A firm that hires out automation to packing and assembly plants needs a floor-mounted, four-axis SCARA robot arm: it swings in a flat plane, then lifts and turns its tool. A unit stays on one site for some weeks. Then it is unbolted, trucked away and set up by other people, who will knock it, overrun it and pull its cables. The hirer's own fitter must be able to change the wiring between base and tool end on site, within an hour.

The arm bolts to the hirer's plinths with four M12 bolts on a 200 mm square, over two 6 mm locating pins that stand 150 mm apart, 104 mm ahead of the square's centre. Their grippers clamp on a 25 mm shaft, up to 28 mm deep. Tools need two 6 mm and two 4 mm air lines and a 9-pin and a 15-pin D-sub socket. The controller stands in its own cabinet. Work is indoors and dry.

The maker is a machine builder with a milling shop. Tooling must pay back within two years, and assembly has one hoist.

| Target or limit | Value |
|---|---|
| Reach | 1000 mm |
| Nearest working radius | 300 mm or less |
| Vertical stroke | 420 mm |
| Payload | 20 kg |
| Downward press | 250 N |
| Shoulder sweep | at least 240° |
| Repeatability | ±0.05 mm |
| 2 kg moved 25 mm up, 300 mm across, 25 mm down, and back | 0.55 s |
| Clear height under the raised shaft | at least 320 mm |
| Overall height | at most 1250 mm |
| Base, without plugs | within 350 x 260 mm |
| Mass | at most 65 kg |
| Supply | 220 V, 2550 W of motors |
| Protection | IP20 |
| Yearly volume | 1,500 |
| Price without controller | about 7,500 euro |

**Design reasoning**

### What twenty kilograms at a metre does

At full reach the load tilts the shoulder bearing with 20 × 9.81 × 1.0 = 196 N m. With the arm's own weight I estimate 350 N m, to be tested. With the elbow square, the same load twists the inner link with 196 N × 0.45 m = 88 N m. Gravity puts no torque on the two swinging axes, which work mainly against inertia. Repeatability is the hard target: 0.05 mm at 1000 mm is 10 seconds of arc.

### Splitting the metre

The links are 550 and 450 mm, and the elbow turns ±152°. Folded, the tool comes to √(550² + 450² − 2 × 550 × 450 × cos 28°) = 261 mm from the shoulder. A split of 600 and 400 would stop at 310 mm and miss the limit. Equal links would fold closer, but a 500 mm outer arm raises the load's inertia at the elbow by 23%.

The cycle decides where the weight sits. If the elbow alone makes the 300 mm move in 0.2 s, it needs 4 × 0.67 rad / 0.2² = 67 rad/s². A peak of 127 N m then allows 1.9 kg m², of which the 2 kg load takes 0.4. So the lift motor sits 240 mm from the elbow and the roll motor 136 mm, and belts reach out to the tool shaft.

### Swinging without play

A planetary gearbox with 3 arcmin of play would let the tool wander 0.9 mm at full reach. Both swinging axes therefore use strain wave units, each with its own crossed-roller bearing.

The shoulder has a 1000 W motor and an 80:1 unit. The motor gives 3.18 × 80 = 254 N m, so the unit's 153 N m rated and 395 N m peak are the limit. At 360°/s the motor runs at 4800 rpm; 100:1 would take all of its 6000. A 20 kg load at 1 m allows at most 395 / 20 = 20 rad/s², before the arm's own mass is counted. The elbow has 750 W and 50:1: 120 N m from the motor against 51 N m rated and 127 N m peak, with 5000 rpm at 600°/s.

These speeds are not had together. With the elbow bent, the controller holds the shoulder to 300°/s at 10 kg and 240°/s at 20 kg. At full reach it also limits lifting force to 420 N, to keep the shoulder bearing under an estimated 580 N m.

### One shaft that lifts and turns

A screw beside a splined shaft would stand about 60 mm off it, and a 250 N press would cock the carriage with 15 N m. I use a hollow 25 mm ball screw spline instead: one nut lifts the shaft, the other turns it, and the press stays on its axis.

The lift motor gives 1.27 N m through 24 and 40 teeth onto a 25 mm lead: 1.27 × 40/24 × 2π / 0.025 = 532 N, or about 470 N after losses. Shaft and load weigh 210 N. The motor's brake holds 2.5 N m at the nut, where the load asks for 0.84 N m. The roll motor needs a brake too, since the screw could otherwise spin the shaft as it falls.

The roll axis runs through a 10:1 gearhead and 22 to 56 teeth, 25.5:1 in all. Its 45 N m peak pulls the belt with 45 / 0.0446 = 1010 N, hence a 25 mm belt; the lift belt is 15 mm. Each motor plate slides in slots and is pushed by an eccentric. With a 3 mm throw, 3 N m gives 1000 N.

### Fifteen lines past two joints

Motor, encoder, air, user, lamp and earth lines make a bundle of 31 mm. Leading it through the joints would take hollow reducers, with each motor set aside on a belt. I lead it over the top, in a 45 mm conduit from a bracket above the shoulder to the elbow. Both ends swivel on the joint axes, so the span stays 550 mm. The arch has a radius of 275 mm and tops out at 828 + 275 + 22.5 = 1126 mm.

The loom plugs in at both ends, mostly on sheet steel shelves behind the connector panel and under the user panel. The encoders' backup cell sits under its own outside cover and is changed with the controller on. Against a pull, three clamps hold the loom, and levers and jack screws hold the outside plugs; what pull they stand is to be tested.

### Straight sections and one cast arm

The price aim decides the structure. Milled from solid, the inner link would start as a 33 kg billet. As an extrusion, 172 x 98 mm with a 14 mm web at half height, its 716 mm length weighs about 12 kg before milling. The 88 N m of twist shears the closed section's 8 mm walls by 88,000 / (2 × 162 × 90 × 8) = 0.4 N/mm²; how far the link gives at its openings is to be tested. Both reducers bolt to the web. The pedestal is extruded too, with 9 mm walls and ribs that take the end screws. The shoulder motor hangs inside it, which keeps the base small.

The outer arm has bosses at many heights, so its frame is cast in A356 in a permanent die. At 1,500 a year a pressure die would be hard to pay back. The hollow bracket needs a core and is sand-cast. Covers are moulded ABS and can be replaced singly after a knock. Panels and supports are laser-cut steel, which needs no dies. The foot plate is 15 mm steel, because it is bolted down again and again. IP20 allows a vented lid under the lift motor's pulley.

### When a joint overruns

A steel dog under the link meets the top flange, first with a urethane ring at about 132.4° and then with a steel collar at 134.3°; the link would reach the bracket at 134.9°. The elbow's ring meets its posts at 152.3° and metal follows at 153.3°, with the bracket at 153.7°. The shoulder dog bears 395 / 0.094 = 4.2 kN at peak torque. The lift ends on urethane rings, whose crash at full speed has still to be worked out.

The stops do not take a full-speed crash with 20 kg, which I estimate at 630 J. The bracket leaves only 2.9° and 1.7° past the ranges, too little for a longer buffer. The controller must brake ahead of the ends, and if power fails the drivers short the windings. Neither helps when the controller itself errs, so before release dogs and buffers must be made to stop that crash unaided, and be tested at it. Some room can come out of the ranges, which exceed the brief by 24° of sweep and 39 mm of nearest radius, but that is not enough by itself. With the shoulder cut to ±120°, a buffer has 13.9° or 0.243 rad before metal meets, in which the dog nears the flange by 20 mm. The drive adds 395 × 0.243 = 96 J, so the dog bears 726 / 0.020 = 36 kN on average, against 4.2 kN now. From 360°/s the arm slows at 6.28² / (2 × 0.243) = 81 rad/s², and 20 kg at full reach then loads the elbow with 20 × 1.0 × 81 × 0.45 = 730 N m, where its unit peaks at 127 N m.

This need is missed. The dogs, the buffers, their seats in link and flange, and a way to spare the elbow unit have still to be worked out. The model has the dogs and buffers that cannot take that crash.

### Assembly and service

The shoulder drive is built on the top flange and lowered into the pedestal. The link goes on and is bolted from above, then the elbow drive with the arm frame, bolted from below. Spline nut, roll drive, shaft and lift drive follow, then covers, bracket and loom. Two M10 threads in the flange take eye bolts for the hoist. The sling's third leg goes round the folded arm before the foot is unbolted and stays there until it is bolted down again, as the arm's weight would otherwise tip the unit over. In the truck no hoist holds that leg, and the swinging axes have no brakes, so a transport frame that bolts to the foot and holds the arm must be added; the model has none.

To change the loom, the fitter opens the user panel, conduit plate, bracket lid and connector panel. A swinging motor is slower to change: the screw of its wave generator lies behind the link's web, so that joint must come apart first.

### Check

- Reach 1000 mm and stroke 420 mm: met. The buffers allow 443.5 mm of travel. At the bottom the shaft's tip is 56 mm below the foot, so the full stroke needs a raised plinth.
- Nearest radius: met, 261 mm. Shoulder sweep: met, 264°.
- Overrun at full speed with 20 kg: missed, the stops do not take the 630 J.
- Trucking between sites: missed until the transport frame is added.
- Payload 20 kg: lifting force met, 470 N against 210 N; bearing moment and sag to be tested.
- Press 250 N: met, 470 N rated.
- Repeatability and cycle: to be tested, once the outer arm's inertia is summed against the 1.5 kg m² left to it.
- Clear height: met, 364 mm. Overall height: met, 1126 mm.
- Base: met, 317 x 234 mm over the bracket.
- Mass: met, 56 kg.
- Supply: met, 1000 + 750 + 400 + 400 = 2550 W at 220 V.
- IP20: to be tested.
- Plinth, gripper, air and D-sub interfaces: met, with M12 holes on 200 mm, 6 mm pin holes 150 mm apart and 104 mm ahead, 30 mm of free 25 mm shaft against 28 mm, two 6 mm and two 4 mm unions, 9- and 15-pin sockets.
- Loom change within an hour: to be tested.
- Tooling payback: not costed; dies and moulds must be quoted before release. Sheet parts without dies and the permanent-mould frame serve it.
- Price: not costed; parts and labour have yet to be added up. The extruded link and pedestal and the use of one motor type for lift and roll serve it.

design.py (build123d, millimetres) builds the pieces and their assembly, and ends with product, the parts list, where each made piece names the folder of its shop programs. Its other words: bodies: what moves as one, the first standing still; joins: how the copies of a body hold; joints: a tree, each at 0 in the pose drawn; stops: copies that meet at the end of a range; loops: pins that close a linkage; couples: gears, screws, belts and cables; cables: drawn only; order: each copy with the way it comes from, and how far; show: about six seconds of the product at work; stands: false if it is held, hung or bolted down; mounted: what a wall, door or bench holds; in_place: wound, tied or threaded where it sits; yearly: how many are made in a year; spec: the ratings, loads, sizes and flows of such a product; drives: what moves each axis; tools: tool points with their payload; unit: two parts of one bought reducer or screw. Part 1 of 4:

FILE: design.py
"""Four-axis SCARA robot arm: 1000 mm reach, 420 mm stroke, 20 kg. J1 stands at the origin and the arm points along -x."""

import functools
import math

from build123d import *


def tan(degrees):
    return math.tan(math.radians(degrees))


def polar(radius, degrees, x=0):
    return x + radius * math.cos(math.radians(degrees)), radius * math.sin(math.radians(degrees))


def bolt_circle(diameter, count, start=0, x=0):
    return [polar(diameter / 2, start + 360 * k / count, x) for k in range(count)]


def centre_distance(belt, pitch):
    """Between the pulleys of an endless belt."""
    large, small = (belt[wheel] * pitch / math.tau for wheel in ("large", "small"))
    distance = belt["teeth"] * pitch / 2
    for _ in range(9):
        slant = math.asin((large - small) / distance)
        distance = (belt["teeth"] * pitch - math.pi * (large + small) - 2 * slant * (large - small)) / (2 * math.cos(slant))
    return distance


# ---- Axes
INNER_LENGTH, OUTER_LENGTH = 550, 450
J1_RANGE, J2_RANGE, J4_RANGE = 132, 152, 360

# ---- Metric screws: pitch, tap drill, clearance hole, cap head diameter, key
METRIC = {3: (0.5, 2.5, 3.4, 5.5, 2.5), 4: (0.7, 3.3, 4.5, 7, 3), 5: (0.8, 4.2, 5.5, 8.5, 4), 6: (1, 5, 6.6, 10, 5), 8: (1.25, 6.8, 9, 13, 6),
          10: (1.5, 8.5, 11, 16, 8), 12: (1.75, 10.2, 13.5, 18, 10)}
LEAD_IN = 0.5  # chamfer on pilots and their bores
EDGE_BREAK, CAST_EDGE_BREAK = 0.3, 0.5  # chamfers on cut edges that a hand or a cable meets
THREAD = {4: 10, 5: 12}  # depth of blind threads in aluminium
PLAIN_WASHER = (5.3, 10, 1)  # ISO 7089 M5: on the motor plates' slots, and on the link's web under the J1 output screws
PILOT_PLAY = 0.03  # comes off each spigot
SHEET = 3  # panels and conduit plate
SUPPORT_SHEET, LID_SHEET = 2.5, 1.5
CLINCH_HOLE, STANDOFF_HOLE, STUD_HOLE = 5.4, 4.2, 4  # for self-clinching M4 nuts, M3 standoffs and M4 studs
WALL, THIN_WALL = 2.5, 2  # small mouldings

# ---- Foot plate
FOOT_FRONT, FOOT_REAR, FOOT_HALF, FOOT_THICK, FOOT_CORNER = -125, 135, 117, 15, 9
ANCHOR_SQUARE, ANCHOR_HOLE, ANCHOR_EDGE = 200, 16, 0.3  # for M12 bolts on hardened washers, 24 across
ANCHORS = [(x * ANCHOR_SQUARE / 2, y * ANCHOR_SQUARE / 2) for x in (-1, 1) for y in (-1, 1)]
ANCHOR_PINS, ANCHOR_PIN = [(-104, -75), (-104, 75)], 6
FOOT_SINK = 8.5  # counterbores of the pedestal screws

# ---- Pedestal and top flange
PEDESTAL_TOP = 365
PEDESTAL_HEIGHT = PEDESTAL_TOP - FOOT_THICK
PEDESTAL_FRONT, PEDESTAL_REAR, PEDESTAL_HALF = -107, 133, 87
BEVEL_FRONT, BEVEL_SIDE = (-101, 49), -64
PEDESTAL_WALL, PEDESTAL_RIB = 9, 9  # wall, and radius of the ribs that take the screws
RIM_SCREWS = [(x, side * 78) for x in (-41, 39, 121) for side in (-1, 1)]
NOSE_SCREWS = [(-92, -38), (-92, 38)]
PEDESTAL_SCREWS = RIM_SCREWS + NOSE_SCREWS
FOOT_DOWELS, FLANGE_DOWELS, DOWEL, DOWEL_DEPTH = [(-1, -82.5), (80, 82.5)], [(-21, -82.5), (60, 82.5)], 5, 9  # the second of each pair enters a slot
PEDESTAL_THREAD, PANEL_WINDOW_CORNER, CABLE_WINDOW_CORNER = 18, 8, 12
TIE_PORTS, TIE_PORT, TIE_SLIT, TIE_SINK = [(-97, 0), (96, -77), (96, 77)], 7, 3.5, (14, 6)  # open ports for the rods that hold it while its ends are milled
FLANGE_THICK, FLANGE_NOTCH, FLANGE_SINK, ADAPTER_THREAD = 20, 14, 9, 13
FLANGE_TOP, NOTCH_CORNER = PEDESTAL_TOP + FLANGE_THICK, 1
NOTCH_BREAK, NOTCH_BREAK_OUT = 12, 1.5  # length of the chamfer on a notch's floor, and how far outside the edge its ends are centred
STOP_FLAT = (72, 96, 0.5)  # from, to, depth: where the J1 dog lands
LIFTING_EYES, LIFTING_THREAD = [(114, -56), (114, 56)], 10  # for two DIN 580 eye bolts; the third leg of the sling goes round the folded arm
ZERO_MARK, FLANGE_MARK_END, LINK_MARK_END = (4, 1.5), -76, -68  # width and depth of the slots to which J1 and J2 are set, and the y of their inner ends

# ---- Inner link: an extrusion with a web at half height
LINK_Z, LINK_HALF_HEIGHT, LINK_HALF_WIDTH, LINK_CROWN, LINK_CORNER = 436, 49, 86, 3, 6
LINK_OVERHANG = 83
LINK_WALL, LINK_WEB, LINK_VOID_HALF, LINK_GUSSET = 8, 14, 76, 7
LINK_WINDOW = 142
END_CAP_SCREWS = [(y, z) for y in (-74, 74) for z in (-42, 42)]
END_CAP_RIM, END_CAP_RISE = 4, 7
JOINT_CAP_HALF, JOINT_CAP_CORNER = (78, 75), 9
JOINT_CAP_SKIRT, JOINT_CAP_RIM, JOINT_CAP_RISE = 3, 6, 7
CAP_FLOOR = 2  # under the heads of the cap screws
JOINT_CAP_SCREWS = [(x, y) for x in (-68, 68) for y in (-65, 65)]

# ---- Outer arm. Its pieces are drawn from J2, at the height of the seam between frame and cover.
ARM_Z = 552
TOOL_X = -OUTER_LENGTH
ARM_NOSE, ARM_TAIL = (-516, 96), (86, 130)  # x of each end, and its radius
ARM_SIDE_FRONT, ARM_SIDE_REAR, ARM_FLANK = (-443, 65), (0, 76), 104  # the straight side, and the radius that follows it
FRAME_BOTTOM, FRAME_FLOOR, FRAME_LIP, FRAME_WALL = -50, -44, 24, 9
NOSE_BOSS, NOSE_BOSS_BOTTOM = 90, -68
ELBOW_BOSS, ELBOW_FLAT = 138, (226, 0.5)  # direction and depth of the flat on its side
COVER_WALL, COVER_DRAFT, COVER_TOP = 3, 1.2, 228
COVER_PLAY = 1.5  # all round the frame's lip and the user panel
SKIRT_HEIGHT, SKIRT_STEP = 35, 3
COVER_ROOF = [  # x, half width and height of the crease, height of the shoulder, height of the crown
    (-530, 38, 63, 76, 80), (-490, 54, 76, 92, 97), (-450, 61, 87, 103, 109), (-400, 62, 104, 119, 125),
    (-335, 63, 123, 139, 145), (-270, 64, 139, 157, 163), (-205, 65, 154, 173, 179), (-135, 66, 167, 181, 188),
    (-65, 68, 177, 187, 193), (10, 70, 184, 191, 197), (95, 72, 188, 194, 200),
]
ROOF_BEVEL = 13
COVER_FILLET = COVER_WALL / 2  # radius of the cover's inside corners
CREASE_FILLET = 3  # behind the creases of its roof
BROW = (66, 86, 99)  # heights of the rounded brow over the nose
HUMP_FOOT, HUMP_TOP = [(-215, 26), (-191, 50)], [(-183, 29), (-166, 50)]  # front and side corner
HUMP_FOOT_Z, HUMP_REAR_HALF = 174, 70
WELL, WELL_BOTTOM, WELL_HOLE = 70, 80, 46
WELL_MOUTH = 3  # radius of the edge in which it meets the roof
COVER_SCREW_X, COVER_SCREW_Z, COVER_THREAD, COVER_HOLE = (-421, -229, -37), 18, 8.5, 5  # wide holes let the cover grow with heat
NOSE_TOP, NOSE_STEP, NOSE_BOTTOM, NOSE_TOP_D, NOSE_TUBE_D, NOSE_HOLE = NOSE_BOSS_BOTTOM - 0.5, -90, -148, 92, 56, 47
NOSE_FILLET = THIN_WALL / 2  # radius of its inside corners
NOSE_CHANNEL, NOSE_CHANNEL_WALL = 8.6, 1.6  # the screws' recesses; their walls are thinned to pass the spline nut's bearing

# ---- Tool shaft
SHAFT, SHAFT_BORE, SHAFT_TIP, SHAFT_LENGTH, SHAFT_LEAD = 25, 18, -188, 735, 25
COLLAR, COLLAR_THICK, TOOL_SEAT, SHAFT_END = 40, 10, 30, 1.5
COLLAR_HEIGHTS = (TOOL_SEAT, SHAFT_LENGTH - SHAFT_END - COLLAR_THICK)
COLLAR_BORE, COLLAR_SLIT, COLLAR_SCREW, COLLAR_SCREW_X, COLLAR_SEAT, COLLAR_NOTCH = SHAFT + 0.02, 1.5, 4, 16, 7, 7.5
SNAP_WIRE, SNAP_GAP, SNAP_GROOVE, COLLAR_RECESS = 2, 4, 1.1, (27.2, 2.5)  # a DIN 7993 A25 ring backs each collar, whose recess hoops it in its groove
SNAP_HEIGHTS = (TOOL_SEAT + COLLAR_RECESS[1] - SNAP_WIRE / 2, SHAFT_LENGTH - SHAFT_END - COLLAR_RECESS[1] + SNAP_WIRE / 2)
SPLINE_RIDGES = (90, 270)

# ---- Bracket, drawn from J1 at the height of the floor
BRACKET_HALF, BRACKET_RIDGE_HALF, BRACKET_WALL, BRACKET_TOP = 42, 17, 6, 691
BRACKET_BACK, BRACKET_FLANK, BRACKET_RIDGE = 184, 165, 138
BACK_WIDTHS, HEAD_CROWN = (0, 22, 40), (1.5, 1, 0.5)
BACK_CROWN = [math.sqrt(BRACKET_BACK**2 - y**2) - BRACKET_BACK for y in BACK_WIDTHS]  # the column's back is curved about J1, so that the folded arm passes it
BRACKET_HEAD = [(38, 691), (34, 665), (19, 624)]  # back, flank and ridge, where the slope begins
BRACKET_KNEE = (569, 555, 535)  # their heights where it ends
BRACKET_NOSE = ((107, 0, 711), 152)  # centre and radius of the domed front
FOOT_FLANGE_Z, FOOT_FLANGE_HALF, FOOT_FLANGE_THICK, BRACKET_GRIP = (254, 361), 63, 12, 11
BRACKET_SCREWS = [(y, z) for y in (-53, 53) for z in (265, 348)]
HOOD_HALF, HOOD_TOP, HOOD_KNEE, HOOD_BOTTOM = 54, 331, (192, 322), (168, 277)
HEAD_OPENING, HEAD_ROOF = 66, 8
CONDUIT_PLATE, CONDUIT_PLATE_SCREWS = (72, 76), [(x, y) for x in (-30, 30) for y in (-32, 32)]
LID_Z, LID_SIZE, LID_WINDOW, LID_PAD = 415, (64, 140), (40, 104), 5  # service lid in the back, below the outer arm's way
LID_SCREWS = [(y, LID_Z + z) for y in (-26, 26) for z in (-62, 62)]
HARNESS, HARNESS_X, HARNESS_CLAMPS = 31, 162, [(0, LID_Z - 30), (0, LID_Z + 30)]  # the bundle in the column
CLAMP_REACH, CLAMP_THREAD = BRACKET_BACK - HARNESS_X, 7

# ---- Conduit
CONDUIT, CONDUIT_BORE, CONDUIT_SPRING = 45, 37, 828  # the arch begins at this height
FITTING, FITTING_THREAD, FITTING_BORE, FITTING_SOCKET = 60, 40, 34, 22
GLAND_HEIGHT, SWIVEL_HEIGHT, SWIVEL_WASHER, SWIVEL_HEXAGON = 30, 41, 2, (58, 7)
CONDUIT_BEAD = (48, 4, 9)  # diameter, from and to: the rib that each fitting holds

# ---- Servo motors
MOTOR_80 = dict(frame=80, spigot=70, circle=90, screw=6, flange=8, shaft=19, reach=40, key=6, key_length=20, end_screw=6, encoder=28, brake=0, rotor=42)
J1_MOTOR, J2_MOTOR = dict(MOTOR_80, length=119), dict(MOTOR_80, length=107)
ARM_MOTOR = dict(frame=60, spigot=50, circle=70, screw=5, flange=7, shaft=14, reach=30, key=5, key_length=16, end_screw=5, encoder=26, brake=27, rotor=31, length=119)
SHAFT_SHOULDER, PLUG = 8, (13, 24, 15)  # pulley shoulder from the motor's face; plug's height, width and length
GEARHEAD_LENGTH, GEARHEAD_RATIO, GEAR_OUTPUT_DEPTH = 62, 10, 16

# ---- Strain wave units with their adapters
J1_UNIT = dict(pilot=110, outside=142, height=48, teeth=81, inner_circle=100, outer_circle=132, screw=5, ratio=80, bore=82, adapter=134, adapter_circle=120, plate=18, opening=150, flats=106)
J2_UNIT = dict(pilot=85, outside=110, height=40, teeth=62, inner_circle=77, outer_circle=102, screw=4, ratio=50, bore=63, adapter=118, adapter_circle=104, plate=12, opening=144)
INNER_SCREWS, OUTER_SCREWS, RECESS = 16, 12, 2
ADAPTER_THICK, ADAPTER_SPIGOT, SEAL, SEAL_WIDTH, SEAL_DEPTH = 14, 8, 35, 7, 4
SEAL_SHOULDER, ADAPTER_RELIEF = (29, 2), 37  # bore and length behind the seal, and the room for the hub
ADAPTER_SCREW_ANGLE, ADAPTER_FLAT_ANGLES = 22.5, (157.5, 337.5)  # the flats let the J1 motor out through the connector window
ADAPTER_GROOVE = (3, 2.7, 1.5)  # from the shoulder, width and depth, for a 2 mm O-ring
HUB, HUB_LENGTH, HUB_END = 32, 26, 6  # wave generator's hub
J1_SEAT = FLANGE_TOP - RECESS
J2_SEAT = LINK_Z + LINK_WEB / 2 - RECESS + J2_UNIT["height"] - ARM_Z
ELBOW_BOSS_BOTTOM, ELBOW_WELL_FLOOR, ELBOW_WELL = J2_SEAT - RECESS, J2_SEAT + J2_UNIT["plate"], 124

# ---- Hard stops. Each dog has a urethane ring and, beside it, a collar that meets metal before the arm can reach the bracket:
# J1: ring at 132.4, collar at 134.3, bracket at 134.9 degrees. J2: ring at 152.3, collar at 153.3, bracket at 153.7 degrees.
POST, POST_HEIGHT, POST_PLAY = 18, 15, 0.08
POST_THREAD, POST_STUB, POST_RELIEF, POST_SOCKET = 12, 16, (9.4, 3), (8, 6)  # posts and dog pass through the link's wall and screw into its web
ELBOW_POSTS = [(110 - INNER_LENGTH, -26.5), (110 - INNER_LENGTH, 26.5)]
POST_SHANK = LINK_HALF_HEIGHT - LINK_WEB / 2
SHOULDER_DOG, ELBOW_DOG = (-139, 0), (-113, 0)
SPARE_DOGS = [polar(SHOULDER_DOG[0], angle) for angle in (-22, 22)]  # a further dog in one of these holes ends J1 at 110 degrees on that side
SHOULDER_STOP = dict(collar=25, root=7, peg=POST - POST_PLAY, ring=32, length=13, gap=1)  # root: from the link to the ring
ELBOW_STOP = dict(collar=34, root=6, peg=26, ring=38, length=9)  # cast with the frame

# ---- Ball screw spline, belts and their plates
NUT_FIT, NUT_FLANGE, NUT_FLANGE_THICK, NUT_CIRCLE = 66, 86, 7, 75
NUT_SCREWS = bolt_circle(NUT_CIRCLE, 4, 45)
NOSE_COVER_SCREWS = [(-39.5, 0), (39.5, 0)]
# The nuts' faces are those of a 25 x 25 ball screw spline; race: how far the bearing's ball rows stand out of the nut's end
SPLINE_NUT = dict(face=-63, length=71, end=52, body=42, circle=44, screw=5, thread=10, race=2.5)
SCREW_NUT = dict(face=26, length=58, end=48, body=42, circle=38, screw=6, thread=7.5, race=-2.5)
PULLEY_SCREWS, SHAFT_BUFFER, DROP_BUFFER = 6, (36, 10), (40, 12)
BELT_PITCH, BELT_BACK, BELT_LAND, BELT_TOOTH = 5, 1.17, 0.57, (1.49, 2.06)  # HTD 5M; the tooth's radius and height
GROOVE, GROOVE_FLANK, GROOVE_EDGE = (1.6, 2.2), 6, 0.45  # HTD 5M pulleys: radius and depth, the flanks' angle, the tips' radius
LIFT_BELT = dict(teeth=116, large=40, small=24, width=15, z=9)
ROLL_BELT = dict(teeth=165, large=56, small=22, width=25, z=-25)
LIFT_X, ROLL_X = TOOL_X + centre_distance(LIFT_BELT, BELT_PITCH), TOOL_X + centre_distance(ROLL_BELT, BELT_PITCH)
LIFT_PLATE_Z, ROLL_PLATE_Z, NUT_PLATE_Z, SUPPORT_Z = 25, -8, 32, 25
MOTOR_PLATE, MOTOR_PLATE_THICK, MOTOR_SLOT = (88, 114), 6, 6
MOTOR_PLATE_SCREWS = [(x, y) for x in (-34, 34) for y in (-50, 50)]
ECCENTRIC, ECCENTRIC_HEIGHT, ECCENTRIC_THROW, ECCENTRIC_FLATS = 18, 10, MOTOR_SLOT / 2, (14, 3.5)  # it pushes a motor's plate along its slots
NUT_POSTS, NUT_DOWELS, NUT_PLATE_THICK = [(-48, -27), (70, -53), (70, 53), (-48, 27)], [(46, -52), (46, 52)], 10
LIFT_PULLEY = dict(low=-1, high=19, hub=54, pocket=50, web=10)
ROLL_PULLEY = dict(low=-40, high=-10, hub=62, pocket=54, web=8, rim=72, dish=25)
PULLEY_BORE = 28
PULLEY_WASHER = (5.3, 18, 3)  # bore, diameter and thickness; it draws a motor's pulley against the shaft's shoulder
SET_SCREW, SET_SCREW_LENGTH, SET_SCREW_TEETH = 5, 5, 5  # two lock the roll motor's pulley, in tooth gaps this many teeth apart
BELT_LID_X, BELT_WINDOW, BELT_LID = -228, (56, 66), (114, 126)
BELT_LID_RIBS, BELT_LID_VENTS, RIB_PITCH, BELT_LID_RIB = 9, 6, 9, (2, 3.5)  # counts, pitch, width and height
BELT_LID_SCREWS = [(x, y) for x in (-50, 50) for y in (-30, 30)]
FLOOR_RIBS = [(-335, -40), (-170, -40), (-74, -16)]  # x and top

# ---- User panel on the arm, and its supports
USER_PANEL_X, USER_PANEL_HALF, USER_PANEL_CORNER, USER_PANEL_Z = (-157, 42), 45, 14, 224
SUPPORT_X, SUPPORT_Y, SUPPORT_TOE, SUPPORT_LIP = -68, 44, 65, 30
SUPPORT_FOOT_HALF, SUPPORT_WAIST, SUPPORT_HEAD_HALF, SUPPORT_HOLE = 17, (28, 24), 50, (34, 130)
SUPPORT_FOOT_SCREWS, SUPPORT_HEAD_SCREWS, SUPPORT_EARTH = [(-9, 58), (9, 58)], [(-41, 37), (41, 37)], (0, 37)
USER_PANEL_SCREWS = [(SUPPORT_X + x, side * y) for x, y in SUPPORT_HEAD_SCREWS for side in (-1, 1)]
HANGER_EAR, HANGER_SCREWS = (3.5, 29, 43), [(11, -36), (11, 36)]  # tip, inner and outer edge of an ear
HANGER_CLAMP_Z, HANGER_BAR = -13, 11  # from the panel's underside, and the bar's depth below the clamp
ARM_UNIONS = {6: [(-142, -12), (-142, 12)], 4: [(-120, -12), (-120, 12)]}
ARM_DSUBS, BUTTON_AT, LAMP_AT = {15: (-99, 0), 9: (-80, 11)}, (-80, -19), (-55, 0)
USER_PANEL_EARTH = (-36, -20)
UNION_THREAD, LAMP_THREAD, BUTTON_THREAD = {6: 14, 4: 12}, 16, 12
DSUB, DSUB_WIDTH, DSUB_REAR_WIDTH = {9: (16.3, 25, 19.3), 15: (24.7, 33.3, 27.5)}, 7.9, 10.7  # IEC 60807-3: length of the shell, screw pitch, length of the rear body
DSUB_CUTOUTS = {pins: (rear + 0.6, DSUB_REAR_WIDTH + 0.6) for pins, (_, _, rear) in DSUB.items()}

# ---- The loom in the conduit ends in two latched plugs at each end; their sockets stand on a plate in the arm and one in the pedestal
PLUG_PLATE, PLUG_PLATE_SCREWS = (76, 64, 22), [(-20, -14), (20, -14)]  # reach, width, height of the foot
LOOM_POWER, LOOM_SIGNAL = dict(reach=42, size=(12, 44), poles=20), dict(reach=64, size=(10, 38), poles=24)
LOOM_FLANGE, LOOM_SHROUD, LOOM_TOP, LOOM_BOTTOM = 2, 12, 24, -16  # heights from the plate
ARM_PLUGS_Z, BASE_PLUGS_Z = 112, 147.5
SUPPORT_PLATE_SPOTS = [(x, z + ARM_PLUGS_Z - SUPPORT_Z) for x, z in PLUG_PLATE_SCREWS]

# ---- Connector panel behind the pedestal; places are (y, z)
PANEL_Z, PANEL_SIZE, PANEL_WINDOW = 136, (136, 224), (112, 200)
PANEL_SCREWS = [(y, PANEL_Z + z) for y in (-62, 62) for z in (-104, 0, 104)]
BASE_UNIONS = {6: [(-39, 48), (-13, 48)], 4: [(13, 48), (39, 48)]}
BASE_DSUBS, SOCKETS = {15: (-24, 69), 9: (24, 69)}, [(0, 107), (0, 166)]  # with room for the levers of both plugs
SOCKET_CUTOUT, SOCKET_SCREWS = (65, 35), [(y, z) for y in (-41.5, 41.5) for z in (-16, 16)]  # heavy-duty size 10B
BATTERY_Z, BATTERY_COVER, BATTERY_EAR, HOLDER_SCREW, GROMMET_Y, GROMMET = 210, (88, 26, 21), 50, 15, 36, 8
BOARD_Y, BOARD_SIZE, BOARD_THICK, STANDOFF = -9, (78, 44), 1.6, 12
BOARD_HOLES = [(x, y) for x in (-34.5, 34.5) for y in (-17.5, 17.5)]
BOARD_ENCODER_PLUGS, BOARD_SIGNAL_PLUG, BOARD_BATTERY_PLUG = [(x, 8) for x in (21, 7, -7, -21)], (4, -14), (-31, -4)
FLANGE_EARTH, EARTH_BAR_AT, EARTH_BAR, EARTH_BAR_PITCH, EARTH_BAR_WAYS = (96, 40), (50.5, 136), (8, 80, 12), 6, 10
EARTH_BAR_SCREWS = [(0, -35), (0, 35)]
TOOTHED_WASHERS = {4: (4.3, 8, 0.5), 6: (6.4, 11, 0.7)}  # DIN 6798 A, pressed flat; they bite through paint and anodising
CABLE_WINDOW, CABLE_WINDOW_Z = (48, 44), 303


# ---------------------------------------------------------------- helpers

def half_section(*points):
    """A profile of (radius, z), to be revolved about z."""
    return Face(Wire.make_polygon([(r, 0, z) for r, z in points]))


def level(z, down=False):
    """A plane at that height, on which holes go down; or up, if it looks down."""
    return Plane((0, 0, z), x_dir=(1, 0, 0), z_dir=(0, 0, -1 if down else 1))


def upright(x, way=1):
    """A plane across x that looks along way; its own x and y are y and z."""
    return Plane((x, 0, 0), x_dir=(0, way, 0), z_dir=(way, 0, 0))


def rod(diameter, low, high, spots=((0, 0),), mode=Mode.ADD):
    with Locations(*[(x, y, (low + high) / 2) for x, y in spots]):
        Cylinder(diameter / 2, high - low, mode=mode)


def bore(diameter, low, high, spots=((0, 0),)):
    rod(diameter, low, high, spots, Mode.SUBTRACT)


def block(x0, x1, y0, y1, z0, z1, mode=Mode.ADD):
    with Locations(((x0 + x1) / 2, (y0 + y1) / 2, (z0 + z1) / 2)):
        Box(x1 - x0, y1 - y0, z1 - z0, mode=mode)


def shifted(spots, u=0, v=0):
    return [(a + u, b + v) for a, b in spots]


def places(plane, spots):
    """Locations on a plane. The spots keep their signs when the plane is turned over."""
    return [plane.location * Pos(u * sum(plane.x_dir), v * sum(plane.y_dir)) for u, v in spots]


def window(plane, spot, size, corner, depth):
    with BuildSketch(places(plane, [spot])[0], mode=Mode.PRIVATE) as opening:
        RectangleRounded(*size, corner)
    extrude(opening.sketch, -depth, mode=Mode.SUBTRACT)


def cone(spots, low, high, diameter, draft, mode=Mode.ADD):
    """A drafted boss, with that diameter at its top."""
    with Locations(*[(x, y, (low + high) / 2) for x, y in spots]):
        Cone(diameter / 2 + (high - low) * tan(draft), diameter / 2, high - low, mode=mode)


def sink(plane, spots, *profile):
    """Holes of that profile (radius, depth) into the face on the plane."""
    cutter = Solid.revolve(half_section((0, 0), *[(r, -depth) for r, depth in profile], *([(0, -profile[-1][1])] if profile[-1][0] else [])), 360, Axis.Z)
    add([place * cutter for place in places(plane, spots)], mode=Mode.SUBTRACT)


def drill_depth(size, thread):
    return thread + 3 * METRIC[size][0]


def tapped(plane, spots, size, thread):
    """Blind threads, drilled three pitches deeper."""
    core, depth = METRIC[size][1] / 2, drill_depth(size, thread)
    sink(plane, spots, (size / 2, 0), (size / 2, thread), (core, thread), (core, depth), (0, depth + core * tan(20)))


def drilled(plane, spots, diameter, depth):
    sink(plane, spots, (diameter / 2, 0), (diameter / 2, depth))


def dowel_holes(plane, spots, depth):
    sink(plane, spots, (DOWEL / 2 + 0.3, 0), (DOWEL / 2, 0.3), (DOWEL / 2, depth), (DOWEL / 2 - 0.1, depth), (DOWEL / 2 - 0.1, depth + 1), (0, depth + 1.9))


def dowel_slot(spots):
    """At the second dowel, along the line from the first."""
    (x0, y0), (x1, y1) = spots
    with BuildSketch(mode=Mode.PRIVATE) as slot:
        with Locations((x1, y1)):
            SlotCenterToCenter(1.5, DOWEL + 0.02, rotation=math.degrees(math.atan2(y1 - y0, x1 - x0)))
    return slot.sketch


def zero_mark(z, x, inner, outer):
    """A slot in a top face that runs out on the -y side."""
    with BuildSketch(level(z), mode=Mode.PRIVATE) as slot:
        with Locations((x, (inner + outer) / 2)):
            SlotCenterToCenter(inner - outer, ZERO_MARK[0], rotation=90)
    extrude(slot.sketch, -ZERO_MARK[1], mode=Mode.SUBTRACT)


def counterbored(plane, spots, size, head_depth, depth):
    clear, head = METRIC[size][2] / 2, METRIC[size][3] / 2 + 0.5
    sink(plane, spots, (head, 0), (head, head_depth), (clear, head_depth), (clear, depth))


def seat(plane, diameter, depth, x=0):
    """A pilot bore with its lead-in."""
    sink(plane, [(x, 0)], (diameter / 2 + LEAD_IN, 0), (diameter / 2, LEAD_IN), (diameter / 2, depth))


def face_on(part, plane):
    """The largest face that lies in that plane."""
    return part.faces().filter_by(lambda face: all(abs(plane.to_local_coords(edge @ 0.5).Z) < 0.01 for edge in face.edges())).sort_by(SortBy.AREA)[-1]


def corners(part, hollow=False, angle=30):
    """The edges at which two faces meet at more than that angle: the ridges, or the hollow ones."""
    faces, found = {}, []
    for face in part.faces():
        for edge in face.edges():
            faces.setdefault(edge, []).append(face)
    for edge, pair in faces.items():
        one, other = (face.normal_at(edge @ 0.5) for face in (pair[0], pair[-1]))
        if one.get_angle(other) > angle and part.solid().is_inside(edge @ 0.5 + (one - other).normalized() * 0.05) == hollow:
            found.append(edge)
    return found


def arc_about(centre, start, end):
    middle = (start + end) / 2 - centre
    return Edge.make_three_point_arc(start, centre + middle.normalized() * (start - centre).length, end)


def flipped(point):
    return Vector(point.X, -point.Y, point.Z)


# ---------------------------------------------------------------- outer shapes

def pedestal_outline(inset=0):
    """Crowned front, two bevels, straight sides and back."""
    x, y, slant = BEVEL_FRONT[0] + inset, BEVEL_FRONT[1] - inset * tan(22.5), BEVEL_SIDE + inset * tan(22.5)
    side, rear = PEDESTAL_HALF - inset, PEDESTAL_REAR - inset
    with BuildSketch() as outline:
        with BuildLine():
            ThreePointArc((x, y), (PEDESTAL_FRONT + inset, 0), (x, -y))
            Polyline((x, -y), (slant, -side), (rear, -side), (rear, side), (slant, side), (x, y))
        make_face()
        fillet(outline.vertices(), 3)
    return outline.sketch


def link_outline(across=0, high=0):
    """Flat top and bottom between crowned sides."""
    y, z = LINK_HALF_WIDTH - across, LINK_HALF_HEIGHT - high
    with BuildSketch() as outline:
        with BuildLine():
            for s in (-1, 1):
                Line((-s * (y - LINK_CROWN), s * z), (s * (y - LINK_CROWN), s * z))
                ThreePointArc((s * (y - LINK_CROWN), s * z), (s * y, 0), (s * (y - LINK_CROWN), -s * z))
        make_face()
        fillet(outline.vertices(), LINK_CORNER)
    return outline.sketch


ARM_TAPER = math.degrees(math.atan2(ARM_SIDE_REAR[1] - ARM_SIDE_FRONT[1], ARM_SIDE_REAR[0] - ARM_SIDE_FRONT[0]))


def arm_half_width(x):
    return ARM_SIDE_REAR[1] + (x - ARM_SIDE_REAR[0]) * tan(ARM_TAPER)


def arm_outline(inset, z):
    """Tapering sides that run into flank arcs, with a crease to the arc at each end."""
    outward, flank, edges, sides = Vector(*polar(1, 90 + ARM_TAPER)), ARM_FLANK - inset, [], []
    for way, (tip, radius), side in ((-1, ARM_NOSE, ARM_SIDE_FRONT), (1, ARM_TAIL, ARM_SIDE_REAR)):
        end_centre, flank_centre = Vector(tip - way * radius, 0, z), Vector(*side, z) - outward * ARM_FLANK
        between, end = flank_centre - end_centre, radius - inset
        along = (end**2 - flank**2 + between.length**2) / (2 * between.length)
        foot, square = end_centre + between.normalized() * along, Vector(-between.Y, between.X).normalized() * math.sqrt(end**2 - along**2)
        crease, tangent = max(foot + square, foot - square, key=lambda p: way * p.X), flank_centre + outward * flank
        edges += [arc_about(end_centre, crease, flipped(crease)), arc_about(flank_centre, tangent, crease), arc_about(flipped(flank_centre), flipped(tangent), flipped(crease))]
        sides.append(tangent)
    return Face(Wire([*edges, Edge.make_line(*sides), Edge.make_line(*map(flipped, sides))]))


def roof_section(row, wall):
    x, half, crease, shoulder, crown = row
    drop, beyond = wall * 1.08, 14
    slope, half = (shoulder - crease) / ROOF_BEVEL, half - wall * 0.5
    low, high = (half + beyond, crease - drop - beyond * slope), (half - ROOF_BEVEL, shoulder - drop)
    with BuildSketch(upright(x)) as section:
        with BuildLine():
            ThreePointArc(high, (0, crown - drop), (-high[0], high[1]))
            Polyline((-high[0], high[1]), (-low[0], low[1]), (-low[0], -10), (low[0], -10), low, high)
        make_face()
        fillet([v for v in section.vertices() if abs(abs(v.X) - high[0]) < 0.01], 9 - wall)
    return section.sketch


@functools.cache
def cover_body(wall=0):
    """The cover as one solid; with a wall, the room inside it."""
    lean, step = tan(COVER_DRAFT), SKIRT_HEIGHT + SKIRT_STEP
    top, below = COVER_TOP - wall, wall * 0.4
    rim = [(top, wall)] if wall else [(top - 2.5, 0), (top - 0.7, 0.8), (top, 2.5)]  # height and inset of the rounded top edge
    with BuildPart() as hump:
        outlines = []
        for z, inset in [(HUMP_FOOT_Z - 14, wall), *rim]:
            share = (z - HUMP_FOOT_Z) / (COVER_TOP - HUMP_FOOT_Z)
            (x0, y0), (x1, y1) = [(a[0] + (b[0] - a[0]) * share, a[1] + (b[1] - a[1]) * share) for a, b in zip(HUMP_FOOT, HUMP_TOP)]
            widening = (HUMP_REAR_HALF - HUMP_FOOT[1][1]) / -HUMP_FOOT[1][0]
            side = lambda x: HUMP_REAR_HALF + x * widening - (z - HUMP_FOOT_Z) * lean - inset
            half = [(x0 + 1.2 * inset, y0 - 0.3 * inset), (x1 + 0.8 * inset, side(x1)), (100, side(100))]
            with BuildSketch(level(z), mode=Mode.PRIVATE) as outline:
                Polygon(*half[::-1], *[(x, -y) for x, y in half], align=None)
                fillet(outline.vertices().sort_by(Axis.X)[:4], 7 - wall)
            outlines.append(outline.sketch)
        loft(outlines, ruled=True)
    with BuildPart() as roof:
        loft([roof_section(row, wall) for row in COVER_ROOF])
        add(hump.part)
        if not wall:
            fillet([edge for edge in corners(roof.part, hollow=True) if edge.center().X < ARM_TAIL[0]], COVER_FILLET)
    with BuildPart() as body:
        rows = [(0, wall), (SKIRT_HEIGHT - below, wall), (step - below, wall + SKIRT_STEP), *[(z, inset + SKIRT_STEP) for z, inset in rim]]
        loft([arm_outline(inset + z * lean, z) for z, inset in rows], ruled=True)
        add(roof.part, mode=Mode.INTERSECT)
        face = ARM_NOSE[1] - SKIRT_STEP - wall
        with BuildSketch(Plane.XZ.shift_origin((ARM_NOSE[0] + ARM_NOSE[1], 0, 0)), mode=Mode.PRIVATE) as brow:
            with BuildLine():
                ThreePointArc((-face, BROW[0] - below), (-face + 11, BROW[1] - below), (-face + 28, BROW[2] - below))
                Polyline((-face + 28, BROW[2] - below), (-face + 28, 130), (-face - 9, 130), (-face - 9, BROW[0] - below), (-face, BROW[0] - below))
            make_face()
        axis = Axis((ARM_NOSE[0] + ARM_NOSE[1], 0, 0), (0, 0, 1))
        revolve(brow.sketch.rotate(axis, -40), axis, 80, mode=Mode.SUBTRACT)
    return body.part


def frame_body():
    """The band under the cover, with the lip that the cover slips over."""
    gap = COVER_WALL + COVER_PLAY
    with BuildPart() as body:
        loft([arm_outline(-FRAME_BOTTOM * tan(2), FRAME_BOTTOM), arm_outline(0, 0)], ruled=True)
        loft([arm_outline(gap, 0), arm_outline(gap + FRAME_LIP * tan(2), FRAME_LIP)], ruled=True)
    return body.part


def bracket_section(back, flank, ridge, crown, wall):
    """Back with bevelled corners, flanks, two facets and the ridge; back and ridge are crowned to draw from the sand."""
    back, flank, ridge = (Vector(x, 0, z) for x, z in (back, flank, ridge))
    out = (back - ridge).normalized()
    half = [*[(back + out * (rise - wall), min(y, BRACKET_HALF - 2 - wall)) for rise, y in zip(crown, BACK_WIDTHS)], (back + out * (crown[-1] - 2.5 - wall), BRACKET_HALF - wall),
            (flank + out * wall * 0.45, BRACKET_HALF - wall), (ridge + out * wall, BRACKET_RIDGE_HALF - wall * 0.45), (ridge + out * (wall - 0.5), 0)]
    return Wire.make_polygon([p + Vector(0, y, 0) for p, y in half] + [p - Vector(0, y, 0) for p, y in half[-2:0:-1]])


@functools.cache
def bracket_body(wall=0):
    """Column, slope and head as one solid; with a wall, the cable way inside."""
    column = (BRACKET_BACK, BRACKET_FLANK, BRACKET_RIDGE)
    mitre = math.hypot(1, (BRACKET_KNEE[0] - BRACKET_KNEE[2]) / (BRACKET_BACK - BRACKET_RIDGE))
    stations = [[*[(-60, z) for _, z in BRACKET_HEAD], HEAD_CROWN], [*BRACKET_HEAD, HEAD_CROWN],
                [*zip(column, BRACKET_KNEE), [rise * mitre for rise in BACK_CROWN]], [*[(x, HOOD_TOP - 3 - wall) for x in column], BACK_CROWN]]
    centre, radius = BRACKET_NOSE
    with BuildPart() as body:
        add(Solid.make_loft([bracket_section(*station, wall) for station in stations], ruled=True))
        ahead = Solid.make_box(70, 120, 100, Plane((-70, -60, 605)))
        add(ahead - Pos(centre) * Solid.make_sphere(radius - wall), mode=Mode.SUBTRACT)
    return body.part


def pillow(half_x, half_y, rim, rise):
    """All that lies under a smooth dome over a rectangle."""
    poles = [[(half_x * (i - 2) / 2, half_y * (j - 2) / 2, rim + rise * a * b) for j, b in enumerate((0, 1, 1.33, 1, 0))] for i, a in enumerate((0, 1, 1.33, 1, 0))]
    return Solid.extrude(Face.make_bezier_surface(poles), (0, 0, -rim - rise - 5))


def joint_cap_body(wall=0):
    """Low skirt, bevel and a shallow dome; with a wall, the room inside."""
    x, y = JOINT_CAP_HALF
    with BuildPart() as body:
        for z, inset in ((0, 0), (JOINT_CAP_SKIRT - wall * 0.4, 0.15), (JOINT_CAP_RIM + JOINT_CAP_RISE + 1 - wall * 0.4, 11)):
            with BuildSketch(level(z)):
                RectangleRounded(2 * (x - inset - wall), 2 * (y - inset - wall), JOINT_CAP_CORNER - inset / 4 - wall)
        loft(ruled=True)
        add(pillow(x + 1, y + 1, JOINT_CAP_RIM - wall, JOINT_CAP_RISE), mode=Mode.INTERSECT)
    return body.part


def end_cap_body(wall=0):
    """A pillow on the link's section; with a wall, the room inside."""
    with BuildPart() as body:
        loft([Pos(0, 0, z) * link_outline(wall + z * tan(3), wall + z * tan(3)) for z in (0, END_CAP_RIM + END_CAP_RISE + 1)], ruled=True)
        add(pillow(LINK_HALF_WIDTH + 1, LINK_HALF_HEIGHT + 1, END_CAP_RIM - wall, END_CAP_RISE), mode=Mode.INTERSECT)
    return body.part


# ---------------------------------------------------------------- base

def make_foot_plate():
    with BuildPart() as plate:
        with BuildSketch() as outline:
            with Locations(((FOOT_FRONT + FOOT_REAR) / 2, 0)):
                Rectangle(FOOT_REAR - FOOT_FRONT, 2 * FOOT_HALF)
            chamfer(outline.vertices(), FOOT_CORNER)
        extrude(amount=FOOT_THICK)
        sink(level(FOOT_THICK), ANCHORS, (ANCHOR_HOLE / 2 + ANCHOR_EDGE, 0), (ANCHOR_HOLE / 2, ANCHOR_EDGE), (ANCHOR_HOLE / 2, FOOT_THICK))
        drilled(level(FOOT_THICK), ANCHOR_PINS, ANCHOR_PIN, FOOT_THICK)
        counterbored(level(0, down=True), PEDESTAL_SCREWS, 8, FOOT_SINK, FOOT_THICK)
        dowel_holes(level(FOOT_THICK), FOOT_DOWELS[:1], DOWEL_DEPTH - 1)
        extrude(Pos(0, 0, FOOT_THICK) * dowel_slot(FOOT_DOWELS), 1 - DOWEL_DEPTH, mode=Mode.SUBTRACT)
    return plate.part


def pedestal_profile():
    """The extruded section: a rib inside the wall for each screw and each tie rod."""
    ribs = PEDESTAL_SCREWS + TIE_PORTS
    with BuildSketch() as hollow:
        add(pedestal_outline(PEDESTAL_WALL))
        with Locations(*ribs):
            Circle(PEDESTAL_RIB, mode=Mode.SUBTRACT)
        fillet([v for v in hollow.vertices() if any(abs(math.dist((v.X, v.Y), s) - PEDESTAL_RIB) < 0.01 for s in ribs)], 2)
        with Locations(*[Pos(x, y) * Rot(0, 0, math.copysign(90, -y) if y else 0) for x, y in TIE_PORTS]):
            Circle(TIE_PORT / 2)
            Rectangle(PEDESTAL_RIB + 1, TIE_SLIT, align=(Align.MIN, Align.CENTER))
    with BuildSketch() as profile:
        add(pedestal_outline())
        add(hollow.sketch, mode=Mode.SUBTRACT)
    return profile.sketch


def make_pedestal():
    back, (head, depth) = upright(PEDESTAL_REAR), TIE_SINK
    with BuildPart() as pedestal:
        extrude(pedestal_profile(), PEDESTAL_HEIGHT, dir=(0, 0, 1))
        for end, dowels in ((level(0, down=True), FOOT_DOWELS), (level(PEDESTAL_HEIGHT), FLANGE_DOWELS)):
            tapped(end, PEDESTAL_SCREWS, 8, PEDESTAL_THREAD)
            dowel_holes(end, dowels, DOWEL_DEPTH)
            sink(end, TIE_PORTS, (head / 2, 0), (head / 2, depth), (0, depth + head / 2 * tan(31)))
        window(back, (0, PANEL_Z - FOOT_THICK), PANEL_WINDOW, PANEL_WINDOW_CORNER, PEDESTAL_WALL)
        window(back, (0, CABLE_WINDOW_Z - FOOT_THICK), CABLE_WINDOW, CABLE_WINDOW_CORNER, PEDESTAL_WALL)
        drilled(back, shifted(PANEL_SCREWS, v=-FOOT_THICK), 4, PEDESTAL_WALL)
        drilled(back, shifted(BRACKET_SCREWS, v=-FOOT_THICK), 6, PEDESTAL_WALL)
    return pedestal.part


def inner_screws(unit):
    return bolt_circle(unit["inner_circle"], INNER_SCREWS, 180 / INNER_SCREWS)


def outer_screws(unit, x=0):
    return bolt_circle(unit["outer_circle"], OUTER_SCREWS, 180 / OUTER_SCREWS, x)


def adapter_screws(unit, hand=1):
    """Between the motor's corners and its plugs."""
    return bolt_circle(unit["adapter_circle"], 4, ADAPTER_SCREW_ANGLE * hand)


def motor_screws(motor):
    return bolt_circle(motor["circle"], 4, 45)


def make_top_flange():
    top, under = level(FLANGE_THICK), level(0, down=True)
    with BuildPart() as flange:
        extrude(pedestal_outline(), FLANGE_THICK, dir=(0, 0, 1))
        with BuildSketch(top):
            with Locations(*[(x, math.copysign(abs(y) + 10, y)) for x, y in RIM_SCREWS]):
                SlotCenterToCenter(20, FLANGE_NOTCH, rotation=90)
        extrude(amount=-FLANGE_SINK, mode=Mode.SUBTRACT)
        fillet([edge for edge in flange.edges(Select.LAST).filter_by(Axis.Z) if abs(edge.center().Y) > PEDESTAL_HALF - 0.01], NOTCH_CORNER)
        drilled(top, RIM_SCREWS, METRIC[8][2], FLANGE_THICK)
        counterbored(top, NOSE_SCREWS, 8, FLANGE_SINK, FLANGE_THICK)
        with BuildSketch(top):
            with Locations(*[(sum(STOP_FLAT[:2]) / 2, side * (PEDESTAL_HALF + 7 - STOP_FLAT[2])) for side in (-1, 1)]):
                SlotCenterToCenter(STOP_FLAT[1] - STOP_FLAT[0] - 4, 14)
        extrude(amount=-FLANGE_THICK, mode=Mode.SUBTRACT)
        zero_mark(FLANGE_THICK, 0, FLANGE_MARK_END, -PEDESTAL_HALF)
        chamfer([*face_on(flange.part, top).edges(), *face_on(flange.part, under).outer_wire().edges()], EDGE_BREAK)
        with BuildSketch(level(FLANGE_THICK - FLANGE_SINK)):
            with Locations(*[(x, math.copysign(PEDESTAL_HALF + NOTCH_BREAK_OUT, y)) for x, y in RIM_SCREWS]):
                SlotCenterToCenter(NOTCH_BREAK, 2 * (NOTCH_BREAK_OUT + EDGE_BREAK))
        extrude(amount=-2 * EDGE_BREAK, taper=45, mode=Mode.SUBTRACT)
        drilled(top, LIFTING_EYES, LIFTING_THREAD, FLANGE_THICK)
        seat(top, J1_UNIT["pilot"], RECESS)
        seat(under, J1_UNIT["bore"], FLANGE_THICK)
        counterbored(under, inner_screws(J1_UNIT), J1_UNIT["screw"], J1_UNIT["screw"] + 0.5, FLANGE_THICK)
        tapped(under, adapter_screws(J1_UNIT), 6, ADAPTER_THREAD)
        tapped(under, [FLANGE_EARTH], 4, THREAD[4])
        dowel_holes(under, FLANGE_DOWELS[:1], DOWEL_DEPTH - 1)
        extrude(dowel_slot(FLANGE_DOWELS), DOWEL_DEPTH - 1, mode=Mode.SUBTRACT)
    return flange.part


def motor_adapter(unit):
    """Between motor and reducer: the motor's face lies on z = 0. It carries the shaft seal and an O-ring."""
    spigot, top, c = unit["bore"] / 2 - PILOT_PLAY / 2, ADAPTER_THICK + ADAPTER_SPIGOT, LEAD_IN
    groove, root = ADAPTER_THICK + ADAPTER_GROOVE[0], unit["bore"] / 2 - ADAPTER_GROOVE[2]
    pilot, outside, floor, (shoulder, length) = MOTOR_80["spigot"] / 2, unit["adapter"] / 2, SEAL_DEPTH + SEAL_WIDTH, SEAL_SHOULDER
    with BuildPart() as adapter:
        revolve(half_section(
            (pilot + c, 0), (outside - c, 0), (outside, c), (outside, ADAPTER_THICK - c), (outside - c, ADAPTER_THICK), (spigot, ADAPTER_THICK),
            (spigot, groove), (root, groove), (root, groove + ADAPTER_GROOVE[1]), (spigot, groove + ADAPTER_GROOVE[1]), (spigot, top - 1), (spigot - 1, top),
            (ADAPTER_RELIEF / 2, top), (ADAPTER_RELIEF / 2, floor + length), (shoulder / 2, floor + length), (shoulder / 2, floor), (SEAL / 2, floor), (SEAL / 2, SEAL_DEPTH + c), (SEAL / 2 + c, SEAL_DEPTH),
            (pilot, SEAL_DEPTH), (pilot, c)), Axis.Z)
        if "flats" in unit:
            with Locations(*[Rot(0, 0, angle) for angle in ADAPTER_FLAT_ANGLES]):
                block(unit["flats"] / 2, outside, -outside, outside, 0, ADAPTER_THICK, Mode.SUBTRACT)
        drilled(level(0, down=True), motor_screws(MOTOR_80), MOTOR_80["screw"], ADAPTER_THICK)
        drilled(level(0, down=True), adapter_screws(unit), METRIC[6][2], ADAPTER_THICK)
    return adapter.part


def make_shoulder_adapter():
    return motor_adapter(J1_UNIT)


def make_elbow_adapter():
    return motor_adapter(J2_UNIT)


def drawn_sideways(points, half, corner):
    """A profile of (x, z), drafted to both sides from y = 0."""
    with BuildSketch(Plane.XZ) as profile:
        Polygon(*points, align=None)
        fillet(profile.vertices(), corner)
    return extrude(profile.sketch, half, both=True, taper=1.2, mode=Mode.PRIVATE)


def hood_body(wall=0):
    """The wedge in which the harness turns into the pedestal."""
    front, (knee_x, knee_z), (low_x, low_z) = PEDESTAL_REAR + (-24 if wall else 2), HOOD_KNEE, HOOD_BOTTOM
    points = [(front, low_z + wall), (low_x - 0.6 * wall, low_z + wall), (knee_x - wall, knee_z + 0.25 * wall - 0.6 * wall), (knee_x - wall, HOOD_TOP - wall), (front, HOOD_TOP - wall)]
    return drawn_sideways(points, HOOD_HALF - wall, 2.5)


def lid_pad(stock=0):
    low, high = LID_Z - LID_SIZE[1] / 2 - 1, LID_Z + LID_SIZE[1] / 2 + 1
    front, back = BRACKET_BACK - LID_PAD, BRACKET_BACK + stock
    return drawn_sideways([(front, low), (back, low), (back, high), (front, high)], LID_SIZE[0] / 2 + 1, 1)


def bracket_outside():
    low, high = FOOT_FLANGE_Z
    front, back = PEDESTAL_REAR - 4, PEDESTAL_REAR + FOOT_FLANGE_THICK
    with BuildPart() as body:
        add([bracket_body(), hood_body(), lid_pad(1), drawn_sideways([(front, low), (back, low), (back, high), (front, high)], FOOT_FLANGE_HALF, 3)])
    return body.part


def bracket_cable_way():
    with BuildPart() as way:
        add(bracket_body(BRACKET_WALL))
        split(bisect_by=level(BRACKET_TOP - HEAD_ROOF), keep=Keep.BOTTOM)
        add(hood_body(BRACKET_WALL))
        rod(HEAD_OPENING, BRACKET_TOP - HEAD_ROOF - 1, BRACKET_TOP + 20)
        x, half = BRACKET_BACK - 12, LID_WINDOW[1] / 2
        add(drawn_sideways([(x, LID_Z - half), (x + 36, LID_Z - half), (x + 36, LID_Z + half), (x, LID_Z + half)], LID_WINDOW[0] / 2, 2.5))
    return way.part


def bracket_faced():
    """The casting with its three seats."""
    with BuildPart() as bracket:
        add(bracket_outside())
        add(bracket_cable_way(), mode=Mode.SUBTRACT)
        block(PEDESTAL_REAR - 20, PEDESTAL_REAR, -70, 70, 240, 380, Mode.SUBTRACT)  # seat on the pedestal
        block(-60, 60, -50, 50, BRACKET_TOP, BRACKET_TOP + 9, Mode.SUBTRACT)  # seat of the conduit plate
        block(BRACKET_BACK, BRACKET_BACK + 9, -50, 50, LID_Z - LID_SIZE[1] / 2 - 2, LID_Z + LID_SIZE[1] / 2 + 2, Mode.SUBTRACT)  # seat of the lid
    return bracket.part


def make_bracket():
    """The seats' edges are broken wherever they stand free, and round the harness's three openings."""
    back = upright(PEDESTAL_REAR + FOOT_FLANGE_THICK + 1)
    with BuildPart() as bracket:
        add(bracket_faced())
        foot, lid, head = (face_on(bracket.part, plane) for plane in (upright(PEDESTAL_REAR), upright(BRACKET_BACK), level(BRACKET_TOP)))
        chamfer([*foot.edges(), *lid.inner_wires()[0].edges(), *lid.outer_wire().edges().filter_by(Axis.Z), *head.edges().filter_by(GeomType.CIRCLE)], CAST_EDGE_BREAK)
        sink(back, BRACKET_SCREWS, (6, 0), (6, FOOT_FLANGE_THICK + 1 - BRACKET_GRIP), (3.3, FOOT_FLANGE_THICK + 1 - BRACKET_GRIP), (3.3, FOOT_FLANGE_THICK + 1))
        drilled(level(BRACKET_TOP), CONDUIT_PLATE_SCREWS, 4, HEAD_ROOF + 1)
        drilled(upright(BRACKET_BACK), LID_SCREWS, 4, BRACKET_WALL + LID_PAD)
    return bracket.part


def make_conduit_plate():
    with BuildPart() as plate:
        with BuildSketch():
            RectangleRounded(*CONDUIT_PLATE, 5)
        extrude(amount=SHEET)
        bore(FITTING_THREAD + 0.5, 0, SHEET)
        bore(METRIC[4][2], 0, SHEET, CONDUIT_PLATE_SCREWS)
    return plate.part


def make_bracket_lid():
    with BuildPart() as lid:
        with BuildSketch():
            RectangleRounded(*LID_SIZE, 5)
        extrude(amount=LID_SHEET)
        bore(METRIC[4][2], 0, LID_SHEET, shifted(LID_SCREWS + HARNESS_CLAMPS, v=-LID_Z))
    return lid.part


def jack_screws(pins, spot, along_x=True):
    return shifted([(s * DSUB[pins][1] / 2, 0) if along_x else (0, s * DSUB[pins][1] / 2) for s in (-1, 1)], *spot)


SOCKET_SPOTS = [s for spot in SOCKETS for s in shifted(SOCKET_SCREWS, *spot)]
BASE_JACKS = [s for pins, spot in BASE_DSUBS.items() for s in jack_screws(pins, spot)]
ARM_JACKS = [s for pins, spot in ARM_DSUBS.items() for s in jack_screws(pins, spot, along_x=False)]
STANDOFF_SPOTS = shifted(BOARD_HOLES, BOARD_Y, BATTERY_Z)
HOLDER_SPOTS, EAR_SPOTS = ([(-y, BATTERY_Z), (y, BATTERY_Z)] for y in (HOLDER_SCREW, BATTERY_EAR))

PANEL_THREADS = shifted(BASE_JACKS + HOLDER_SPOTS + EAR_SPOTS, v=-PANEL_Z)
PANEL_CLINCHES = {hole: shifted(spots, v=-PANEL_Z) for hole, spots in ((CLINCH_HOLE, SOCKET_SPOTS), (STANDOFF_HOLE, STANDOFF_SPOTS))}
BASE_PLATE_SPOTS, EARTH_BAR_SPOTS = shifted(PLUG_PLATE_SCREWS, v=BASE_PLUGS_Z), shifted(EARTH_BAR_SCREWS, *EARTH_BAR_AT)


def make_connector_panel():
    face = level(SHEET)
    with BuildPart() as panel:
        with BuildSketch():
            RectangleRounded(*PANEL_SIZE, 6)
        extrude(amount=SHEET)
        bore(METRIC[4][2], 0, SHEET, shifted(PANEL_SCREWS + BASE_PLATE_SPOTS + EARTH_BAR_SPOTS, v=-PANEL_Z))
        for spot in shifted(SOCKETS, v=-PANEL_Z):
            window(face, spot, SOCKET_CUTOUT, 2, SHEET)
        for pins, (y, z) in BASE_DSUBS.items():
            window(face, (y, z - PANEL_Z), DSUB_CUTOUTS[pins], 1.5, SHEET)
        for tube, spots in BASE_UNIONS.items():
            bore(UNION_THREAD[tube] + 0.5, 0, SHEET, shifted(spots, v=-PANEL_Z))
        bore(GROMMET, 0, SHEET, [(GROMMET_Y, BATTERY_Z - PANEL_Z)])
        bore(3, 0, SHEET, PANEL_THREADS)
        for hole, spots in PANEL_CLINCHES.items():
            bore(hole, 0, SHEET, spots)
    return panel.part


def loom_screws(kind, x=0):
    return [(x, side * (kind["size"][1] / 2 + 4)) for side in (-1, 1)]


def make_plug_plate():
    """A shelf of sheet for the two sockets of the loom. Its top lies on z = 0 and its foot on x = 0."""
    (reach, width, foot), t = PLUG_PLATE, SUPPORT_SHEET
    with BuildPart() as plate:
        with BuildSketch(Plane.XZ) as section:
            Polygon((0, 0), (0, -foot), (t, -foot), (t, -t), (reach, -t), (reach, 0), align=None)
            for radius, corner in ((2 * t, (0, 0)), (t, (t, -t))):
                fillet([v for v in section.vertices() if math.dist((v.X, v.Y), corner) < 0.01], radius)
        extrude(amount=width / 2, both=True)
        for kind in (LOOM_POWER, LOOM_SIGNAL):
            window(level(0), (kind["reach"], 0), [size + 0.6 for size in kind["size"]], 0.5, t)
            drilled(level(0), loom_screws(kind, kind["reach"]), 3, t)
        drilled(upright(t), PLUG_PLATE_SCREWS, 4, t)
    return plate.part


def make_junction_board():
    with BuildPart() as board:
        with BuildSketch():
            RectangleRounded(*BOARD_SIZE, 2)
        extrude(amount=BOARD_THICK)
        bore(3.2, 0, BOARD_THICK, BOARD_HOLES)
    return board.part


def battery_cover_body(wall=0):
    length, width, height = BATTERY_COVER
    with BuildPart() as body:
        with BuildSketch():
            RectangleRounded(length - 2 * wall, width - 2 * wall, 6 - wall)
        extrude(amount=height - wall, taper=1.5)
        fillet(body.edges().group_by(Axis.Z)[-1], 3.5 - wall)
        if not wall:
            with BuildSketch():
                SlotCenterToCenter(2 * BATTERY_EAR, 12)
            extrude(amount=WALL, taper=2)
            bore(METRIC[3][2], 0, WALL, shifted(EAR_SPOTS, v=-BATTERY_Z))
    return body.part


def make_battery_cover():
    with BuildPart() as cover:
        add(battery_cover_body())
        add(battery_cover_body(THIN_WALL), mode=Mode.SUBTRACT)
    return cover.part


# ---------------------------------------------------------------- inner link

def link_profile():
    low, high = LINK_WEB / 2, LINK_HALF_HEIGHT - LINK_WALL
    half = [(LINK_VOID_HALF, low), (LINK_VOID_HALF, high - LINK_GUSSET), (LINK_VOID_HALF - LINK_GUSSET, high)]
    with BuildSketch() as void:
        Polygon(*half, *[(-y, z) for y, z in half[::-1]], align=None)
        fillet(void.vertices(), 3)
    with BuildSketch() as profile:
        add(link_outline())
        add([void.sketch, void.sketch.rotate(Axis.Z, 180)], mode=Mode.SUBTRACT)
    return profile.sketch


def make_inner_link():
    """The J1 reducer enters from below and the J2 reducer from above; both bolt to the web, through the windows opposite."""
    top, under, through = level(LINK_HALF_HEIGHT), level(-LINK_HALF_HEIGHT, down=True), LINK_WALL + LINK_GUSSET
    front, rear = upright(-INNER_LENGTH - LINK_OVERHANG, -1), upright(LINK_OVERHANG)
    with BuildPart() as link:
        extrude(rear * link_profile(), INNER_LENGTH + 2 * LINK_OVERHANG, dir=(-1, 0, 0))
        for unit, x, entry, access, web in ((J1_UNIT, 0, under, top, level(-LINK_WEB / 2, down=True)), (J2_UNIT, -INNER_LENGTH, top, under, level(LINK_WEB / 2))):
            drilled(entry, [(x, 0)], unit["opening"], through)
            drilled(access, [(x, 0)], LINK_WINDOW, through)
            seat(web, unit["outside"], RECESS, x)
            drilled(web, outer_screws(unit, x), METRIC[unit["screw"]][2], LINK_WEB)
            drilled(access, shifted(JOINT_CAP_SCREWS, x), 4, LINK_WALL)
        for face, spots in ((top, ELBOW_POSTS), (under, [SHOULDER_DOG, *SPARE_DOGS])):
            sink(face, spots, (POST / 2 + LEAD_IN, 0), (POST / 2, LEAD_IN), (POST / 2, through))
            drilled(face, spots, POST_THREAD, POST_SHANK + LINK_WEB)
        zero_mark(LINK_HALF_HEIGHT, -INNER_LENGTH, LINK_MARK_END, -LINK_HALF_WIDTH)
        for end in (front, rear):
            tapped(end, END_CAP_SCREWS, 4, THREAD[4])
    return link.part


def cap_outside(body, screws):
    """A cap's body with the wells of its screws."""
    with BuildPart() as outside:
        add(body)
        sink(level(CAP_FLOOR + 10), screws, (4.5, 0), (4.2, 10), (2.3, 10), (2.25, 10 + CAP_FLOOR))
    return outside.part


def cap_room(room, screws):
    """The room under a cap, less the corner pads round its screws."""
    with BuildPart() as inside:
        add(room)
        with BuildSketch(level(-0.5)):
            with Locations(*[(x + math.copysign(8, x), y + math.copysign(8, y)) for x, y in screws]):
                RectangleRounded(28, 28, 6)
        extrude(amount=12, taper=-2, mode=Mode.SUBTRACT)
    return inside.part


def make_end_cap():
    with BuildPart() as cap:
        add(cap_outside(end_cap_body(), END_CAP_SCREWS))
        add(cap_room(end_cap_body(WALL), END_CAP_SCREWS), mode=Mode.SUBTRACT)
    return cap.part


def make_joint_cap():
    with BuildPart() as cap:
        add(cap_outside(joint_cap_body(), JOINT_CAP_SCREWS))
        add(cap_room(joint_cap_body(WALL), JOINT_CAP_SCREWS), mode=Mode.SUBTRACT)
    return cap.part


def stop_pin(height, *collar):
    """z = 0 in the link's face. The shank is borne in the link's wall, and its shoulder seats on the web."""
    r, c, (neck, relief), (key, depth) = (POST - POST_PLAY) / 2, LEAD_IN, POST_RELIEF, POST_SOCKET
    stub, shoulder, tip = POST_THREAD / 2, -POST_SHANK, -POST_SHANK - POST_STUB
    with BuildPart() as pin:
        revolve(half_section((0, tip), (neck / 2, tip), (stub, tip + stub - neck / 2), (stub, shoulder - relief), (neck / 2, shoulder - relief), (neck / 2, shoulder),
                             (r - c, shoulder), (r, shoulder + c), *collar, (r, height - c), (r - c, height), (0, height)), Axis.Z)
        sink(level(height), [(0, 0)], (key / 2, 0), (key / 2, depth + 2), (0, depth + 2 + key / 2 * tan(20)))
        hexagon(key, height - depth, height, Mode.SUBTRACT)
    return pin.part


def make_stop_post():
    return stop_pin(POST_HEIGHT)


def make_shoulder_dog():
    s = SHOULDER_STOP
    return stop_pin(s["root"] + s["length"], (s["peg"] / 2, s["gap"]), (s["collar"] / 2, s["gap"]), (s["collar"] / 2, s["root"]), (s["peg"] / 2, s["root"]))


def urethane_ring(outside, inside, length):
    with BuildPart() as buffer:
        rod(outside, 0, length)
        bore(inside, 0, length)
    return buffer.part


def make_stop_buffer():
    return urethane_ring(SHOULDER_STOP["ring"], POST, SHOULDER_STOP["length"])


def make_elbow_buffer():
    return urethane_ring(ELBOW_STOP["ring"], ELBOW_STOP["peg"], ELBOW_STOP["length"])
